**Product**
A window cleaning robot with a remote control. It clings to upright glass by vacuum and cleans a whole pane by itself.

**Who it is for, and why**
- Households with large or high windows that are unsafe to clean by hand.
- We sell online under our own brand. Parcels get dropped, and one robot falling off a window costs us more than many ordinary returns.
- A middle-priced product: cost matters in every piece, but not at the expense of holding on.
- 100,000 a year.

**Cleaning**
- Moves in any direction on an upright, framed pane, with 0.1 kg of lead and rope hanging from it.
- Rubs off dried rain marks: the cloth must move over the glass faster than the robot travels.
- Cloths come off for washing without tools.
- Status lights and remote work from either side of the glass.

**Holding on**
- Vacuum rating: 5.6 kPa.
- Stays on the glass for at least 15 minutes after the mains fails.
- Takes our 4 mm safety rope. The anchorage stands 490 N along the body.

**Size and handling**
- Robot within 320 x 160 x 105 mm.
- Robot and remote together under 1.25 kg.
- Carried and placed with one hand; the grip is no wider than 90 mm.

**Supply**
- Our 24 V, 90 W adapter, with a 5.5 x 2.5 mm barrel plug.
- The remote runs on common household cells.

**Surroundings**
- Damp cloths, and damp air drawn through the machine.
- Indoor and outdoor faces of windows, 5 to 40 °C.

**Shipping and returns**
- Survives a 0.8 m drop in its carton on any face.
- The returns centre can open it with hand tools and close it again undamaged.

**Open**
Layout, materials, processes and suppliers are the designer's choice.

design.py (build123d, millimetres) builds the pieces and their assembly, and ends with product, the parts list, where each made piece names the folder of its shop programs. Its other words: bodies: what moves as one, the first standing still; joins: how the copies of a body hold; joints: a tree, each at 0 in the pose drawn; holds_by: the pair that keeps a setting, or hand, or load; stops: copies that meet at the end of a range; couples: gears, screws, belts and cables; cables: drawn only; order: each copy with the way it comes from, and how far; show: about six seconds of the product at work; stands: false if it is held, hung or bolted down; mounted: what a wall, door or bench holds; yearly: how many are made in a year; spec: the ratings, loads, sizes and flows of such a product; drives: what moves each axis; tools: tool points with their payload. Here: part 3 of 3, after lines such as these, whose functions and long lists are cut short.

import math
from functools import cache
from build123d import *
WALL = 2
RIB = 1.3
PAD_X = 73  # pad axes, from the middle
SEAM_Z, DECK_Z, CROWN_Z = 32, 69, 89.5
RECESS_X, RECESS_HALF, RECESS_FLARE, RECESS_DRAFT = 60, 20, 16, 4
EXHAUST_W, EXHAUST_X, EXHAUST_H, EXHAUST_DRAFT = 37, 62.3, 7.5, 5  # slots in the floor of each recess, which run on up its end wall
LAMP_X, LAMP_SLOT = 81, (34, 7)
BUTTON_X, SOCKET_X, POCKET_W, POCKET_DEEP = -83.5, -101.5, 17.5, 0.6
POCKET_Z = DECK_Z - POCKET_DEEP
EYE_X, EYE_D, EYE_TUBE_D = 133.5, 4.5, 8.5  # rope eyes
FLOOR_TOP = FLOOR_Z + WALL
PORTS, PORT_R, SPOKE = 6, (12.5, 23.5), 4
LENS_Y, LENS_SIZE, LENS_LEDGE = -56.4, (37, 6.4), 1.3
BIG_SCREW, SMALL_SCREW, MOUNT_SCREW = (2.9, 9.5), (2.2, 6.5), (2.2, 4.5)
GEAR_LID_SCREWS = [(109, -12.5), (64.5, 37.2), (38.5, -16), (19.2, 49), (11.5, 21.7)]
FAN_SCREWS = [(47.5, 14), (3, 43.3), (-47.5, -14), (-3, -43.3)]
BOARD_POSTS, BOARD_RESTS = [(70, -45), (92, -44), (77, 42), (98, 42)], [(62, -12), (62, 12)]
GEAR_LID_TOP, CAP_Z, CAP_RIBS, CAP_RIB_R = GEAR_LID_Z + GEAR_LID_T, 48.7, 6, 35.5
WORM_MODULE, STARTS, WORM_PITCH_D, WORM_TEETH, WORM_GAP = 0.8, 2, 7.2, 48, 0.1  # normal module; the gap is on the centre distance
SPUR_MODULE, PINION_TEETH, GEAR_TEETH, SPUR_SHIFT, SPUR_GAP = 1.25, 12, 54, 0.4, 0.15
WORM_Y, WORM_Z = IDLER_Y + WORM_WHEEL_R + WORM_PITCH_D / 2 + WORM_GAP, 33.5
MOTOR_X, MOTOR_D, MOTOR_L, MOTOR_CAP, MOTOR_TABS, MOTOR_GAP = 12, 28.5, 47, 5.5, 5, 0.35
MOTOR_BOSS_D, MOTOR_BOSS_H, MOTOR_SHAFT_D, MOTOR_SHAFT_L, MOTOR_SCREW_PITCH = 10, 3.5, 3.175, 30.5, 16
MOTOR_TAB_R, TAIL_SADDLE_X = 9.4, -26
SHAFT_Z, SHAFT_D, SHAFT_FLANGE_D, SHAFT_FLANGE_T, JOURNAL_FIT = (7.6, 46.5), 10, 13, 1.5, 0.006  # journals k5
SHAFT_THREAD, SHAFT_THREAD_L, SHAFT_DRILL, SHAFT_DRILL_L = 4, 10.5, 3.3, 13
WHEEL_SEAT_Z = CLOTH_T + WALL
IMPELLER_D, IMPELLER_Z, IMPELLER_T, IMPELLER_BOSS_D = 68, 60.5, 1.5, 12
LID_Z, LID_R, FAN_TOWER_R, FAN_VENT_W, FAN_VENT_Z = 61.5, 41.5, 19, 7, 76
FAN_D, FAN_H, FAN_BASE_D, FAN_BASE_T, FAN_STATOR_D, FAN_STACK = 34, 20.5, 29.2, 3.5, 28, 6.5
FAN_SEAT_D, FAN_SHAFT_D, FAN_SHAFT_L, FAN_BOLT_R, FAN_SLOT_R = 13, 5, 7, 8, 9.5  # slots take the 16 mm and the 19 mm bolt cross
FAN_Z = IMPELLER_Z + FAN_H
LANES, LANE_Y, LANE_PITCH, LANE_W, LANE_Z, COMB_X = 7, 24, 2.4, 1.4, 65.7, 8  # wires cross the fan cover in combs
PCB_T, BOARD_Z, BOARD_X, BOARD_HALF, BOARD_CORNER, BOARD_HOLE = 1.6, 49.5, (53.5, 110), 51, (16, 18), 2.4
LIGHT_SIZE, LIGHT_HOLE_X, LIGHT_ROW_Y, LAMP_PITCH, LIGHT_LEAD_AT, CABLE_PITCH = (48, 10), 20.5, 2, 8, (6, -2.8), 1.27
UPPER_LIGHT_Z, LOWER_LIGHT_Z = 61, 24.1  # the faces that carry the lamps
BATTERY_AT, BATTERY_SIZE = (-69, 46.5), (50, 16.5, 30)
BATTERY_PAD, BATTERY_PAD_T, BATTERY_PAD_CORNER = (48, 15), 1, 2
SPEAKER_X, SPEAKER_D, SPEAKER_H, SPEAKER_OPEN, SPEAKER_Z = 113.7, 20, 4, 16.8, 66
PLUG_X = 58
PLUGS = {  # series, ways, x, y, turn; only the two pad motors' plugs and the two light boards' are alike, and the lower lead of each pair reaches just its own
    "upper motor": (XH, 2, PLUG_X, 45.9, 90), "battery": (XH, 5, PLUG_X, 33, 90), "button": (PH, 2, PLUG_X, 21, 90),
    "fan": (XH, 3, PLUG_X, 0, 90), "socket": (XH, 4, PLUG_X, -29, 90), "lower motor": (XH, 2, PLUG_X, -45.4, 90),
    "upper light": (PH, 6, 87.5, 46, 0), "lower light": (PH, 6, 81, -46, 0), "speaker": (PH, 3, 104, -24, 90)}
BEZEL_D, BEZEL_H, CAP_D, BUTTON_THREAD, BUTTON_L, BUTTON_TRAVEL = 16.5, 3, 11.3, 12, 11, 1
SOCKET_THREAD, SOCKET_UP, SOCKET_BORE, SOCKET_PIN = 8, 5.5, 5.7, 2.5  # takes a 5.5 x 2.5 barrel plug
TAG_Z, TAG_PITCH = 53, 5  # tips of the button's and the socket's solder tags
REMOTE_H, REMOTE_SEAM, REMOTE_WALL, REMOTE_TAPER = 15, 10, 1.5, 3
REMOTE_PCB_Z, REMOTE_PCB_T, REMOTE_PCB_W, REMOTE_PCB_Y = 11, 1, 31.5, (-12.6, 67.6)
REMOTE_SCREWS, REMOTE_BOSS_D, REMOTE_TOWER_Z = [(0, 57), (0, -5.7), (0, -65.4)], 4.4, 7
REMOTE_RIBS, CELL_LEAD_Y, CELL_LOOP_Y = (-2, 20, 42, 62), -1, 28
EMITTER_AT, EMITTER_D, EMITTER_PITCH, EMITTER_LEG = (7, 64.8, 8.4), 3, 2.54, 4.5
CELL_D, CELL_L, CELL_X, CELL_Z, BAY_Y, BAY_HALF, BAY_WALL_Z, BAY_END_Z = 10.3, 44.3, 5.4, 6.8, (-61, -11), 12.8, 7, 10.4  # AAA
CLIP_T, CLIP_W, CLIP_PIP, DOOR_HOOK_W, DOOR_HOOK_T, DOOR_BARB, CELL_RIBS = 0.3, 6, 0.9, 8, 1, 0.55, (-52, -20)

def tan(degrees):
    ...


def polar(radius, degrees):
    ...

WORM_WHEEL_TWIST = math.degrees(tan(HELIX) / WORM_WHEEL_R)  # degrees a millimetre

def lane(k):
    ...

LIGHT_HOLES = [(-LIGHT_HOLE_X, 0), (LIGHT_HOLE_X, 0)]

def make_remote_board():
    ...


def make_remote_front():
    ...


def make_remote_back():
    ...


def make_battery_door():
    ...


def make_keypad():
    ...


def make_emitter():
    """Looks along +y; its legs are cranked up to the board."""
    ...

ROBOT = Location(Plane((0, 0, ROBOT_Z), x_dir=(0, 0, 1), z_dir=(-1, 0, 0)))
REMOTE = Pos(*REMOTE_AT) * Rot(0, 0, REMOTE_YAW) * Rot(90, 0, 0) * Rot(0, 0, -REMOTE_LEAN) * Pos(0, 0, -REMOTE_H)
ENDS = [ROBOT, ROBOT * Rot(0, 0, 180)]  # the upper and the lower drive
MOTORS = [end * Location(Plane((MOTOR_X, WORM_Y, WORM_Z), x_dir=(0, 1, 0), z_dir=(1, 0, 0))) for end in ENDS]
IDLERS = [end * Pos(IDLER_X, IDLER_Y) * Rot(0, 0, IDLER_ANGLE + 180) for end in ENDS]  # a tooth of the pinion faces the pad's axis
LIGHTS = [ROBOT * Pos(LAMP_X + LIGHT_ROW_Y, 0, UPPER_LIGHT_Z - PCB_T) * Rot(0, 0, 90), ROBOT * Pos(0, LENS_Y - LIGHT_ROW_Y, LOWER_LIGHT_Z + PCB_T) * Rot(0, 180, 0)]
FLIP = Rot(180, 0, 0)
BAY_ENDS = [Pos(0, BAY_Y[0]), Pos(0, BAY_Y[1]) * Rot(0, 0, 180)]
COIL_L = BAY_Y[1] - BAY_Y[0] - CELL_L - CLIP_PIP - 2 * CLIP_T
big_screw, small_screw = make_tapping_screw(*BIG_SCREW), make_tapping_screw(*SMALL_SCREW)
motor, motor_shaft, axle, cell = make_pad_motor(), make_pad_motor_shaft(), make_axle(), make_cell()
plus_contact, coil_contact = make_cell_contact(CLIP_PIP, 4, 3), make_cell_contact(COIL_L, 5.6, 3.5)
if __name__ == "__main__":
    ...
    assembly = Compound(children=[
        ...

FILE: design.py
        *[end * Pos(*at, GEAR_LID_TOP) * small_screw for end in ENDS for at in GEAR_LID_SCREWS],  # Gear lid screw
        *[ROBOT * Pos(*at, LID_Z + WALL) * big_screw for at in FAN_SCREWS],  # Fan cover screw
        *[ROBOT * Pos(*at, BOARD_Z + PCB_T) * small_screw for at in BOARD_POSTS],  # Board screw
        *[place * Pos(*at) * FLIP * small_screw for place in LIGHTS for at in LIGHT_HOLES],  # Light screw
        REMOTE * make_remote_front(),  # Remote front-1
        REMOTE * make_remote_back(),  # Remote back-1
        REMOTE * make_battery_door(),  # Battery door-1
        REMOTE * make_keypad(),  # Keypad-1
        REMOTE * Pos(0, 0, REMOTE_PCB_Z) * make_remote_board(),  # Remote board-1
        REMOTE * Pos(*EMITTER_AT) * make_emitter(),  # Infrared lamp-1
        *[REMOTE * end * Pos(CELL_X, CLIP_T + COIL_L, CELL_Z) * Rot(-90, 0, 0) * cell for end in BAY_ENDS],  # Cell
        *[REMOTE * end * Pos(CELL_X, 0) * coil_contact for end in BAY_ENDS],  # Spring contact
        *[REMOTE * end * Pos(-CELL_X, 0) * plus_contact for end in BAY_ENDS],  # Plus contact
        *[REMOTE * Pos(*at, REMOTE_TOWER_Z - REMOTE_WALL) * FLIP * small_screw for at in REMOTE_SCREWS],  # Remote screw
    ])


# ---------------------------------------------------------------- product

def at(x, y, z, frame=ROBOT):
    return [round(v, 3) for v in (frame * Pos(x, y, z)).position]


def way(x, y, z, frame=ROBOT):
    return [round(v, 5) for v in ((frame * Pos(x, y, z)).position - frame.position).normalized()]


def lead(d, colour, *corners, frame=ROBOT, body="body"):
    """A wire along straight runs, with a bend of over three diameters' radius at each corner."""
    points = [Vector(c) for c in corners]
    runs = [(b - a).normalized() for a, b in zip(points, points[1:])]
    stops = [(points[0], runs[0])]
    for corner, before, after in zip(points[1:], runs, runs[1:]):
        back = 3.4 * d * tan(before.get_angle(after) / 2) + 0.3
        stops += [(corner - before * back, before), (corner + after * back, after)]
    stops.append((points[-1], runs[-1]))
    return {"d": d, "finish": f"{colour} plastic", "through": [[body, at(*p, frame), way(*r, frame)] for p, r in stops]}


def into(plug, pin):
    """The last two corners of a wire that comes down into a way of a plug."""
    (pitch, _, height), ways, x, y, turn = PLUGS[plug]
    dx, dy = polar((pin - (ways - 1) / 2) * pitch, turn)
    return (x + dx, y + dy, LANE_Z), (x + dx, y + dy, BOARD_Z + PCB_T + height)


def through_combs(y, plug, pin):
    """Along a lane over the fan cover, and on to a plug."""
    ends = into(plug, pin)
    return (-COMB_X - 14, y, LANE_Z), (COMB_X + 14, y, LANE_Z), (PLUG_X - 8, ends[0][1], LANE_Z), *ends


def from_socket(pin, colour):
    """With a loop, so that the shell can be lifted before the plug is pulled."""
    tag = 1 - pin // 2
    y, z, back = (2 * tag - 1) * TAG_PITCH / 2, TAG_Z + 0.8 + 1.5 * (pin % 2), SOCKET_X - 7 - 1.5 * tag
    far, way_y = -36 - 1.5 * tag, -lane(4 - pin)
    return lead(1.3, colour, (SOCKET_X - 1.25, y, z), (back, y, z), (back, far, z), (BUTTON_X - 6, far, z), (BUTTON_X + 8, way_y + 14, z), (-PLUG_X - 2, way_y, LANE_Z),
                *through_combs(way_y, "socket", pin))


def from_button(pin, colour):
    """With a loop, as for the socket."""
    y, z, back, far = (1 - 2 * pin) * TAG_PITCH / 2, TAG_Z + 1, BUTTON_X - 6.7 - 1.3 * pin, 32.7 + 1.3 * pin
    return lead(1.1, colour, (BUTTON_X - 1.25, y, z), (back, y, z), (back, far, z), (BUTTON_X + 6, far, z), (-PLUG_X - 2, lane(pin), LANE_Z), *through_combs(lane(pin), "button", pin))


def from_motor(turn, plug, pin, colour):
    """From a pad motor's tag up to the main board; the far motor's lead crosses the fan cover."""
    side, x = turn * (2 * pin - 1), MOTOR_X - MOTOR_L - MOTOR_TABS + 1
    y = WORM_Y + side * 3.2
    start = [(x, WORM_Y + side * (MOTOR_TAB_R - 0.2), WORM_Z), (x, y, WORM_Z), (x, y, LANE_Z)]
    if turn > 0:
        return lead(1.2, colour, *start, *through_combs(lane(LANES - 2 + pin), plug, pin))
    return lead(1.2, colour, *[(-u, -v, w) for u, v, w in start], *into(plug, pin))


def from_battery(k, colour):
    x, y = BATTERY_AT[0] + 6, BATTERY_AT[1] + 2 * (k - 2)
    return lead(1.3, colour, (x, y, FLOOR_TOP + BATTERY_PAD_T + BATTERY_SIZE[2]), (x, y, LANE_Z), (x + 13 + k, lane(2 + k), LANE_Z), *through_combs(lane(2 + k), "battery", 2 * k))


def from_fan(pin, colour):
    ends, z = into("fan", pin), FAN_Z - FAN_BASE_T / 2
    return lead(1.3, colour, (FAN_BASE_D / 2 - 4.8, 1.4 * (pin - 1), z), (FAN_TOWER_R + 8, 1.4 * (pin - 1), z), (PLUG_X - 12, ends[0][1], LANE_Z), *ends)

def from_speaker(pin, colour):
    """With a loop, so that the shell can be lifted before the plug is pulled."""
    side, z, (over, down) = 1 - 2 * pin, SPEAKER_Z - 3, into("speaker", 2 * pin)
    x, y, back, far = SPEAKER_X + side, -13 - side, LAMP_X + 11 + side, -38 + side
    return lead(0.9, colour, (x, -7.2, z), (x, y, z), (back, y, z), (back, far, z), (over[0] + 3 - side, far, z), (over[0] + 3 - side, over[1] - 5, z), (*over[:2], z), down)


def from_upper_light(pin, colour):
    off, z, ends = (pin - 2.5) * CABLE_PITCH, UPPER_LIGHT_Z - 4.8, into("upper light", pin)
    x, y = LAMP_X + LIGHT_ROW_Y - LIGHT_LEAD_AT[1], LIGHT_LEAD_AT[0] + off
    back = x - 20 + off  # a loop, as for the loudspeaker
    return lead(0.8, colour, (x, y, UPPER_LIGHT_Z - PCB_T), (x, y, z), (back, y, z), (back, 24, z), (ends[0][0], 37, LANE_Z), *ends)


def from_lower_light(pin, colour):
    x, y = -LIGHT_LEAD_AT[0] - (pin - 2.5) * CABLE_PITCH, LENS_Y - LIGHT_ROW_Y + LIGHT_LEAD_AT[1]
    rise, (over, down) = 0.8 * (pin - 4), into("lower light", pin)
    z = SEAM_Z + 8 + rise
    return lead(0.8, colour, (x, y, LOWER_LIGHT_Z + PCB_T), (x, y, z), (PLUG_X - 14, -60, z), (PAD_X - 10, -53, BOARD_Z + 9 + rise), (PAD_X - 3, over[1] - 2, LANE_Z + rise),
                (*over[:2], LANE_Z + rise), down)


def from_cell(side, colour):
    """With a loop, so that the halves can lie side by side while it is soldered."""
    x, low, far, inner = side * CELL_X, REMOTE_WALL + 1.2, CELL_LOOP_Y, BAY_Y[1] + RIB + CLIP_T
    return lead(0.6, colour, (x, inner, CELL_Z), (x, inner + 3, CELL_Z), (x, inner + 8, low), (x, far, low), (x, far, CELL_Z + 0.8), (x, CELL_LEAD_Y, CELL_Z + 0.8),
                (x, CELL_LEAD_Y, REMOTE_PCB_Z), frame=REMOTE, body="lower pad")


def copies(name, *numbers):
    return [f"{name}-{n}" for n in numbers]


def put(names, direction=None, travel=30, **more):
    return {"put": names if isinstance(names, list) else [names], **({"from": direction, "travel": travel} if direction else {}), **more}


def made(folder, material, finish, **more):
    return {"folder": folder, "material": material, "finish": finish, **more}


def bought(name, material, finish, grams, **more):
    return {"bought": name, "material": material, "finish": finish, "grams": grams, **more}


def thread(male, d, pitch, start, end):
    return {"male": male, "d": d, "pitch": pitch, "from": list(start), "to": list(end)}


def pad_copies(n):
    return [f"{name}-{n}" for name in ("Cloth", "Cloth ring", "Wheel", "Wheel washer", "Wheel screw", "Output shaft", "Output gear")] + copies("Bearing inner ring", 2 * n - 1, 2 * n)


def drive_steps(n):
    forward = way(0, 0, 1, MOTORS[n - 1])
    return [{"group": f"drive {n}", "steps": [put([f"Pad motor-{n}", f"Pad motor shaft-{n}"]), put(f"Motor plate-{n}", forward), put(copies("Motor screw", 2 * n - 1, 2 * n), forward),
                                              put(f"Worm-{n}", forward)]},
            put(f"@drive {n}", OUT, 40)]


def gear_steps(n):
    screws = len(GEAR_LID_SCREWS)
    return [put(f"Worm wheel-{n}", OUT, lead=round(360 / WORM_WHEEL_TWIST), at=at(0, 0, WORM_Z, IDLERS[n - 1])),
            {"group": f"spindle {n}", "steps": [put(f"Output shaft-{n}"), put(f"Output gear-{n}", OUT), put(bearing(2 * n - 1), IN), put(bearing(2 * n), OUT)]},
            put(f"@spindle {n}", OUT, 50), put(f"Gear lid-{n}", OUT), put(copies("Gear lid screw", *range(screws * (n - 1) + 1, screws * n + 1)), OUT)]


def pad_steps(n):
    return [put(f"Wheel seal-{n}", IN), put(f"Wheel-{n}", IN), put(f"Wheel washer-{n}", IN), put(f"Wheel screw-{n}", IN),
            {"group": f"pad {n}", "steps": [put(f"Cloth ring-{n}"), put(f"Cloth-{n}", IN)]}, put(f"@pad {n}", IN)]


def bearing(n):
    return [f"Bearing outer ring-{n}", f"Bearing inner ring-{n}"]


OUT, IN, FACE, BACK = way(0, 0, 1), way(0, 0, -1), way(0, 0, 1, REMOTE), way(0, 0, -1, REMOTE)
PLUG_COPIES = [*copies("Plug XH2", 1, 2), "Plug XH3-1", "Plug XH4-1", "Plug XH5-1", "Plug PH2-1", "Plug PH3-1", *copies("Plug PH6", 1, 2)]
CONTACT_COPIES = copies("Spring contact", 1, 2) + copies("Plus contact", 1, 2)
PAD_MOTOR = "brushed DC motor 395, 24 V, 9000 rpm, 21 mN m at 7000 rpm, ball bearings, knurled shaft 3.175"
FAN_MOTOR = "brushless outrunner motor 2806.5, 1300 KV, plain ground shaft 5"
BUTTON = "round push button 12 mm, momentary, 1 A"
BLACK, GLOSS = "#1c1c1e plastic", "#08080a plastic"

product = {
    "name": "Window cleaning robot",
    "yearly": 100000,
    "pieces": {
        "Shell": made("shell", "ABS", "#f4f4f5 plastic"),
        "Base": made("base", "PC-ABS", "#2a2a2c plastic"),
        "Window": made("window", "PC", GLOSS),
        "Centre disc": made("centre_disc", "PC", GLOSS),
        "Grip insert": made("grip_insert", "PC-ABS", BLACK),
        "Lens": made("lens", "PC", "clear"),
        "Inner cover": made("inner_cover", "PC-ABS", "grey plastic"),
        "Gear lid": made("gear_lid", "PC-ABS", "grey plastic"),
        "Gasket": made("gasket", "foam", "black foam"),
        "Motor plate": made("motor_plate", "galvanised steel DX51D", "zinc steel"),
        "Worm": made("worm", "brass C360", "brass"),  # the gears run in grease, which is left out
        "Worm wheel": made("worm_wheel", "acetal (POM)", "#efeadc plastic"),
        "Output gear": made("output_gear", "PA6", "#e6e0cc plastic"),
        "Output shaft": made("output_shaft", "stainless steel 304", "stainless steel", threads=[thread(False, SHAFT_THREAD, 0.7, (0, 0, SHAFT_Z[0]), (0, 0, SHAFT_Z[0] + SHAFT_THREAD_L))]),
        "Wheel seal": made("wheel_seal", "rubber NBR", "black rubber"),
        "Wheel": made("wheel", "PA6-GF30", BLACK),
        "Cloth ring": made("cloth_ring", "PP", BLACK),
        "Cloth": made("cloth", "fabric", "#c4c4c4 fabric"),
        "Inlet seal": made("inlet_seal", "foam", "black foam"),
        "Fan housing": made("fan_housing", "PA6-GF30", BLACK),
        "Fan cover": made("fan_cover", "PA6-GF30", BLACK),
        "Impeller hub": made("impeller_hub", "aluminium 6061-T6", "aluminium"),
        "Impeller": made("impeller", "PA6-GF30", "#d8d2c0 plastic"),
        "Impeller shroud": made("impeller_shroud", "PA6-GF30", "#d8d2c0 plastic"),
        "Main board": made("main_board", "FR4", "green"),
        "Light board": made("light_board", "FR4", "green"),
        "Battery pad": made("battery_pad", "foam", "black foam"),
        "Remote front": made("remote_front", "ABS", "#141516 plastic"),
        "Remote back": made("remote_back", "ABS", "#141516 plastic"),
        "Battery door": made("battery_door", "ABS", "#141516 plastic"),
        "Keypad": made("keypad", "silicone", "#2b2b2d rubber"),
        "Remote board": made("remote_board", "FR4", "green"),
        "Pad motor": bought(PAD_MOTOR, "steel", "zinc steel", 94, threads=[thread(False, 2.5, 0.45, (x, 0, 0), (x, 0, -3.5)) for x in (MOTOR_SCREW_PITCH / 2, -MOTOR_SCREW_PITCH / 2)]),
        "Pad motor shaft": bought(PAD_MOTOR, "steel", "steel", 2.3),
        "Idler axle": {"bought": "ISO2338 5x20"},
        "Bearing outer ring": {"bought": "BEARING 688"},  # with rubber seals on both sides (2RS), which are left out
        "Bearing inner ring": {"bought": "BEARING 688"},
        "Fan mount": bought("rubber grommet for an 8 mm hole, 8 x 5, 1.5 mm panel", "rubber", "black rubber", 0.5, flexible=True),
        "Fan mount screw": bought("tapping screw 2.2 x 4.5 with an 8 mm washer head", "steel", "zinc steel", 0.4, threads=[thread(True, MOUNT_SCREW[0], -0.8, (0, 0, 0), (0, 0, -MOUNT_SCREW[1]))]),
        "Fan motor base": bought(FAN_MOTOR, "aluminium 7075", "black anodised", 6.6, threads=[thread(False, 3, 0.5, (*polar(FAN_BOLT_R, 90 * k), 0), (*polar(FAN_BOLT_R, 90 * k), FAN_BASE_T)) for k in range(4)]),
        "Fan motor windings": bought(FAN_MOTOR, "copper on silicon steel", "copper", 19.7),
        "Fan motor bell": bought(FAN_MOTOR, "aluminium and steel", "grey anodised", 19.6),
        "Battery": bought("lithium polymer battery pack 4S, 14.8 V, 600 mAh, with protection and balancing board and thermistor", "lithium cells in a sleeve", BLACK, 58),
        "Button": bought(BUTTON, "PA6", BLACK, 2.5, threads=[thread(True, BUTTON_THREAD, 0.75, (0, 0, 0), (0, 0, -BUTTON_L))]),
        "Button cap": bought(BUTTON, "ABS", "#f4f4f5 plastic", 0.4),
        "Button nut": bought("thin panel nut M12x0.75, hexagon 14, 2 thick, brass", "brass", "nickel", 1.07, threads=[thread(False, BUTTON_THREAD, 0.75, (0, 0, 0), (0, 0, 2))]),
        "Socket": bought("DC barrel socket, panel 5.5 x 2.5, M8x0.75, 24 V 5 A", "brass", "nickel", 4, threads=[thread(True, SOCKET_THREAD, 0.75, (0, 0, SOCKET_UP), (0, 0, -WALL))]),
        "Socket nut": bought("thin panel nut M8x0.75, hexagon 10, 2 thick, brass", "brass", "nickel", 0.69, threads=[thread(False, SOCKET_THREAD, 0.75, (0, 0, 0), (0, 0, 2))]),
        "Loudspeaker": bought("film-cone loudspeaker 20 mm, 8 ohm, 0.5 W", "zinc steel", "zinc steel", 2.5),
        "Pressure sensor": bought("pressure sensor XGZP6859D, -10 to 0 kPa, 3.3 V", "PPS", BLACK, 0.3),
        "Sensor tube": bought("silicone tube 3 x 5, 4 long", "silicone", "white rubber", 0.07),
        "Plug XH2": bought("JST XH connector, 2 ways, 3 A", "PA6", "white plastic", 0.4),
        "Plug XH3": bought("JST XH connector, 3 ways, 3 A", "PA6", "white plastic", 0.5),
        "Plug XH4": bought("JST XH connector, 4 ways, 3 A each", "PA6", "white plastic", 0.7),
        "Plug XH5": bought("JST XH connector, 5 ways, 3 A each", "PA6", "white plastic", 0.8),
        "Plug PH2": bought("JST PH connector, 2 ways, 2 A", "PA6", "white plastic", 0.2),
        "Plug PH3": bought("JST PH connector, 3 ways, 2 A", "PA6", "white plastic", 0.3),
        "Plug PH6": bought("JST PH connector, 6 ways, 2 A", "PA6", "white plastic", 0.6),
        "Infrared lamp": bought("infrared LED 3 mm, 940 nm, 100 mA", "epoxy", "clear", 0.1),
        "Cell": {"bought": "CELL AAA"},
        "Spring contact": bought("clip-on AAA battery contact with coil spring", "spring steel", "nickel", 0.3, flexible=True),
        "Plus contact": bought("clip-on AAA battery contact, plus", "spring steel", "nickel", 0.2, flexible=True),
        # These three kinds of screw have a locking patch on their threads
        "Motor screw": {"bought": "ISO7045 M2.5x4"},
        "Fan motor screw": {"bought": "ISO7045 M3x5"},
        "Wheel screw": {"bought": "ISO7045 M4x10"},
        "Wheel washer": bought("large or penny washer ISO7093 M4, 12 x 1, zinc steel", "mild steel", "zinc steel", 0.77),
        **{name: {"bought": "TAPPING 2.9x9.5"} for name in ("Shell screw", "Cover screw", "Fan cover screw")},
        **{name: {"bought": "TAPPING 2.2x6.5"} for name in ("Gear lid screw", "Board screw", "Light screw", "Remote screw")},
    },
    "bodies": {
        "lower pad": pad_copies(2),
        "body": ["Shell-1", "Base-1", "Window-1", "Centre disc-1", "Lens-1", "Inner cover-1", "Gasket-1", "Inlet seal-1", "Fan housing-1", "Fan cover-1", "Fan motor base-1", "Fan motor windings-1",
                 "Main board-1", "Pressure sensor-1", "Sensor tube-1", "Battery-1", "Battery pad-1", "Button-1", "Button nut-1", "Socket-1", "Socket nut-1", "Loudspeaker-1", *PLUG_COPIES,
                 *[f"{name}-{n}" for name in ("Grip insert", "Pad motor", "Motor plate", "Idler axle", "Gear lid", "Wheel seal", "Light board") for n in (1, 2)],
                 *[f"{name}-{n}" for name in ("Motor screw", "Bearing outer ring", "Fan mount", "Fan mount screw", "Fan motor screw", "Fan cover screw", "Board screw", "Light screw") for n in (1, 2, 3, 4)],
                 *copies("Shell screw", *range(1, 7)), *copies("Cover screw", *range(1, 11)), *copies("Gear lid screw", *range(1, 11))],
        "upper pad": pad_copies(1),
        "upper idler": ["Worm wheel-1"],
        "lower idler": ["Worm wheel-2"],
        "upper worm": ["Pad motor shaft-1", "Worm-1"],
        "lower worm": ["Pad motor shaft-2", "Worm-2"],
        "impeller": ["Fan motor bell-1", "Impeller hub-1", "Impeller-1", "Impeller shroud-1"],
        "button": ["Button cap-1"],
    },
    "joins": [
        ["Window-1", "Shell-1", "glue"], ["Centre disc-1", "Shell-1", "glue"], ["Loudspeaker-1", "Shell-1", "glue"], ["Lens-1", "Base-1", "glue"],
        ["Gasket-1", "Inner cover-1", "glue"], ["Inlet seal-1", "Inner cover-1", "glue"], ["Battery pad-1", "Base-1", "glue"], ["Battery-1", "Battery pad-1", "glue"],  # self-adhesive foam
        ["Impeller shroud-1", "Impeller-1", "weld"],  # ultrasonic; the ridges that melt are left off the blades
        ["Impeller-1", "Impeller hub-1", "overmould"], ["Impeller hub-1", "Fan motor bell-1", "press"],
        *[[mount, "Fan housing-1", "snap"] for mount in copies("Fan mount", 1, 2, 3, 4)],
        ["Sensor tube-1", "Inner cover-1", "press"], ["Pressure sensor-1", "Main board-1", "solder"],
        *[[plug, "Main board-1", "solder"] for plug in PLUG_COPIES],
        *[join for n in (1, 2) for join in (
            [f"Grip insert-{n}", "Shell-1", "snap"], [f"Wheel seal-{n}", "Base-1", "press"], [f"Idler axle-{n}", "Inner cover-1", "press"],
            [f"Worm-{n}", f"Pad motor shaft-{n}", "press"], [f"Cloth ring-{n}", f"Wheel-{n}", "snap"],
            [f"Output gear-{n}", f"Output shaft-{n}", "press"],  # the press only takes out the play; the hexagon carries the torque
            [f"Bearing outer ring-{2 * n - 1}", "Inner cover-1", "press"], [f"Bearing outer ring-{2 * n}", f"Gear lid-{n}", "press"],
            [f"Bearing inner ring-{2 * n - 1}", f"Output shaft-{n}", "press"], [f"Bearing inner ring-{2 * n}", f"Output shaft-{n}", "press"])],
        ["Battery door-1", "Remote back-1", "snap"], ["Infrared lamp-1", "Remote board-1", "solder"],
        *[[contact, "Remote back-1", "clamp"] for contact in CONTACT_COPIES],  # each grips its wall by its own spring
    ],
    "joints": [
        {"name": "lower pad", "type": "hinge", "on": "lower pad", "moves": "body", "at": at(-PAD_X, 0, WORM_Z), "axis": IN},
        {"name": "upper pad", "type": "hinge", "on": "body", "moves": "upper pad", "at": at(PAD_X, 0, WORM_Z), "axis": OUT},
        {"name": "fan", "type": "hinge", "on": "body", "moves": "impeller", "at": at(0, 0, IMPELLER_Z), "axis": IN},
        {"name": "upper idler", "type": "hinge", "on": "body", "moves": "upper idler", "at": at(0, 0, WORM_Z, IDLERS[0]), "axis": OUT},
        {"name": "lower idler", "type": "hinge", "on": "body", "moves": "lower idler", "at": at(0, 0, WORM_Z, IDLERS[1]), "axis": OUT},
        {"name": "upper worm", "type": "hinge", "on": "body", "moves": "upper worm", "at": at(0, 0, 0, MOTORS[0]), "axis": way(0, 0, 1, MOTORS[0])},
        {"name": "lower worm", "type": "hinge", "on": "body", "moves": "lower worm", "at": at(0, 0, 0, MOTORS[1]), "axis": way(0, 0, 1, MOTORS[1])},
        # Nothing holds the button down: a spring inside it pushes it back
        {"name": "button", "type": "slide", "on": "body", "moves": "button", "at": at(BUTTON_X, 0, POCKET_Z), "axis": IN, "range": [0, BUTTON_TRAVEL], "holds_by": ["Button cap-1", "Button-1"]},
    ],
    "stops": [{"joint": "button", "at": BUTTON_TRAVEL, "between": ["Button cap-1", "Button-1"]}],
    "couples": [couple for n, end in ((1, "upper"), (2, "lower")) for couple in (
        {"follows": f"{end} idler", "drive": f"{end} pad", "ratio": -GEAR_TEETH / PINION_TEETH, "between": [f"Worm wheel-{n}", f"Output gear-{n}"]},
        {"follows": f"{end} worm", "drive": f"{end} idler", "ratio": WORM_TEETH / STARTS, "between": [f"Worm-{n}", f"Worm wheel-{n}"]})],
    # Pads: 21 mN m x 108 x 0.72 at 65 rpm, and 31 mN m at the drivers' 1.3 A limit. Fan: 7.3 mN m/A at 2.7 A and at the driver's 3 A limit, 25,000 rpm.
    "drives": [
        {"joint": "lower pad", "by": ["Pad motor-2", "Pad motor shaft-2"], "rated": 1.6, "peak": 2.4, "speed": 390},
        {"joint": "upper pad", "by": ["Pad motor-1", "Pad motor shaft-1"], "rated": 1.6, "peak": 2.4, "speed": 390},
        {"joint": "fan", "by": ["Fan motor windings-1", "Fan motor bell-1"], "rated": 0.02, "peak": 0.022, "speed": 150000},
    ],
    "tools": [{"on": "Cloth-1", "at": at(PAD_X, 0, 0), "payload_kg": 0.1}],
    # Rails
    #   24 V, 3.75 A: adapter, socket, four wires to J1, 5 A fuse, a transistor that stays off if the poles are swapped, and a shunt.
    #   Battery, 14.8 V, 1.8 A: plus, thermistor and minus to J2, 3 A fuse, and a switch that latches itself on until the processor releases it.
    #   Bus, 14 to 24 V, 2.6 A: from either of them, through two diodes.
    #   16.8 V, 0.6 A: lithium charger U1, from 24 V.   5 V, 0.5 A: converter U2, from the bus.   3.3 V, 0.1 A: regulator U3, from 5 V.
    #   In work the adapter gives 3.4 A: 1.1 A to the bus (2.8 kPa), 1.8 A to the pads and 0.5 A to the charger.
    #   From 3.65 A on, U13 and U14 turn the pads' current limit down without the processor, so the fan always gets its full 2.6 A.
    # Loads and inputs
    #   Pad motors, 0.9 A and 1.3 A at most: bridges U6 and U7 on the 24 V rail, two wires each from J3 and J4; shunts and U8 give the stall signals.
    #   Fan motor, 1.4 A in work, 2.7 A at full suction and 3 A at most: bridges U9 on the bus, commutated without sensors by U12, three wires from J5.
    #   Light boards, with lamps and infrared receiver: processor U4, a flat cable of six each from J6 and J7.
    #   Loudspeaker: amplifier U10, two wires from J8.   Button: two wires to J9.   Gyro U5 and pressure sensor U11 sit on the main board.
    #   Button and stop key halt the pads, not the fan. At rest both pads grip and hold the body, so there are no brakes; no cable crosses a joint.
    #   Remote, 3 V, 0.1 A: two AAA cells in series, two wires to its board, and a transistor that stays off if they lie the wrong way round.
    "cables": [
        *[from_socket(pin, colour) for pin, colour in enumerate(("red", "red", "black", "black"))],
        from_button(0, "white"), from_button(1, "black"),
        *[from_motor(turn, plug, pin, colour) for turn, plug in ((1, "upper motor"), (-1, "lower motor")) for pin, colour in enumerate(("red", "black"))],
        *[from_battery(pin, colour) for pin, colour in enumerate(("black", "white", "red"))],
        *[from_fan(pin, colour) for pin, colour in enumerate(("yellow", "green", "blue"))],
        from_speaker(0, "red"), from_speaker(1, "black"),
        *[core(pin, colour) for core in (from_upper_light, from_lower_light) for pin, colour in enumerate(("red", "black", "blue", "orange", "green", "white"))],
        from_cell(1, "red"), from_cell(-1, "black"),
        lead(0.6, "white", *[(side * CELL_X, BAY_Y[0] - RIB / 2, BAY_END_Z + CLIP_T + 0.3) for side in (1, -1)], frame=REMOTE, body="lower pad"),
    ],
    "order": [
        put("Base-1"), put("Lens-1", IN), put("Light board-2", OUT), put(copies("Light screw", 3, 4), OUT),
        {"group": "cover", "steps": [put("Inner cover-1"), put("Gasket-1", IN), put(["Inlet seal-1", "Sensor tube-1", *copies("Idler axle", 1, 2)], OUT)]},
        put("@cover", OUT, 40), put(copies("Cover screw", *range(1, 11)), OUT),
        *drive_steps(1), *drive_steps(2), *gear_steps(1), *gear_steps(2),
        {"group": "rotor", "steps": [put("Impeller hub-1"), put("Impeller-1", IN), put("Impeller shroud-1", IN)]},
        # The impeller is pressed on against the shaft's other end, and then balanced with the bell to grade G6.3 by milling its rim, which is left whole
        {"group": "fan motor", "steps": [put(["Fan motor base-1", "Fan motor windings-1", "Fan motor bell-1"]), put("@rotor", IN)]},
        {"group": "fan", "steps": [put("Fan cover-1"), put("@fan motor", IN), put(copies("Fan motor screw", 1, 2, 3, 4), OUT),
                                   {"group": "scroll", "steps": [put("Fan housing-1"), put(copies("Fan mount", 1, 2, 3, 4), OUT)]},
                                   put("@scroll", IN), put(copies("Fan cover screw", 1, 2, 3, 4), OUT)]},
        put("@fan", OUT, 40), put(copies("Fan mount screw", 1, 2, 3, 4), OUT),
        {"group": "electronics", "steps": [put("Main board-1"), put(PLUG_COPIES, OUT), put("Pressure sensor-1", IN)]},
        put("@electronics", OUT), put(copies("Board screw", 1, 2, 3, 4), OUT), put("Battery pad-1", OUT, 50), put("Battery-1", OUT, 50),
        {"group": "top", "steps": [put("Shell-1"), put(["Window-1", "Centre disc-1"], OUT), put("Grip insert-1", way(0, -1, 0)), put("Grip insert-2", way(0, 1, 0)),
                                   put("Socket-1", IN, 50), put("Socket nut-1", OUT), put(["Button-1", "Button cap-1"], OUT), put("Button nut-1", IN, 50),
                                   put("Loudspeaker-1", IN, 50), put("Light board-1", IN, 50), put(copies("Light screw", 1, 2), IN, 50)]},
        put("@top", OUT, 60), put(copies("Shell screw", *range(1, 7)), IN, 50),
        *pad_steps(1), *pad_steps(2),
        {"group": "remote", "steps": [put("Remote front-1"), put("Keypad-1", BACK), put("Remote board-1", BACK), put("Infrared lamp-1", BACK),
                                      {"group": "cell bay", "steps": [put("Remote back-1"), put(CONTACT_COPIES, FACE)]},
                                      put("@cell bay", BACK), put(copies("Remote screw", 1, 2, 3), BACK), put(copies("Cell", 1, 2), BACK), put("Battery door-1", BACK)]},
        put("@remote", FACE),
    ],
    "show": [
        {"move": {"button": BUTTON_TRAVEL}, "seconds": 0.3},
        {"move": {"button": 0}, "seconds": 0.3},
        {"light": True, "seconds": 0.3},
        {"move": {"fan": 1440}, "seconds": 0.6, "steady": True},
        {"move": {"lower pad": 35, "upper pad": 330, "fan": 4320}, "seconds": 1.2},
        {"move": {"lower pad": -35, "upper pad": -330, "fan": 9360}, "seconds": 2.1},
        {"move": {"lower pad": 0, "upper pad": 0, "fan": 12240}, "seconds": 1.2},
    ],
    "stands": False,
    "mounted": ["Cloth-2", "Remote back-1"],
    "spec": {
        "grams": 1110,
        "volts": 24, "watts": 90,  # the adapter's rating
        # The air is drawn in at both pads, below the room's pressure, and leaves at both ends and through the grips
        "flows": [{"of": "air", "bar": 0.056, "in": at(PAD_X, sum(PORT_R) / 2, WHEEL_SEAT_Z + 3), "out": at(RECESS_X - 1, 0, DECK_Z + EXHAUST_H / 2), "bore": 4}],
        "loads": [{"on": "Base-1", "newtons": 490, "way": way(1, 0, 0), "at": at(EYE_X + EYE_D / 2, 0, SEAM_Z - 4)}],  # the rope's 50 kgf
    },
}
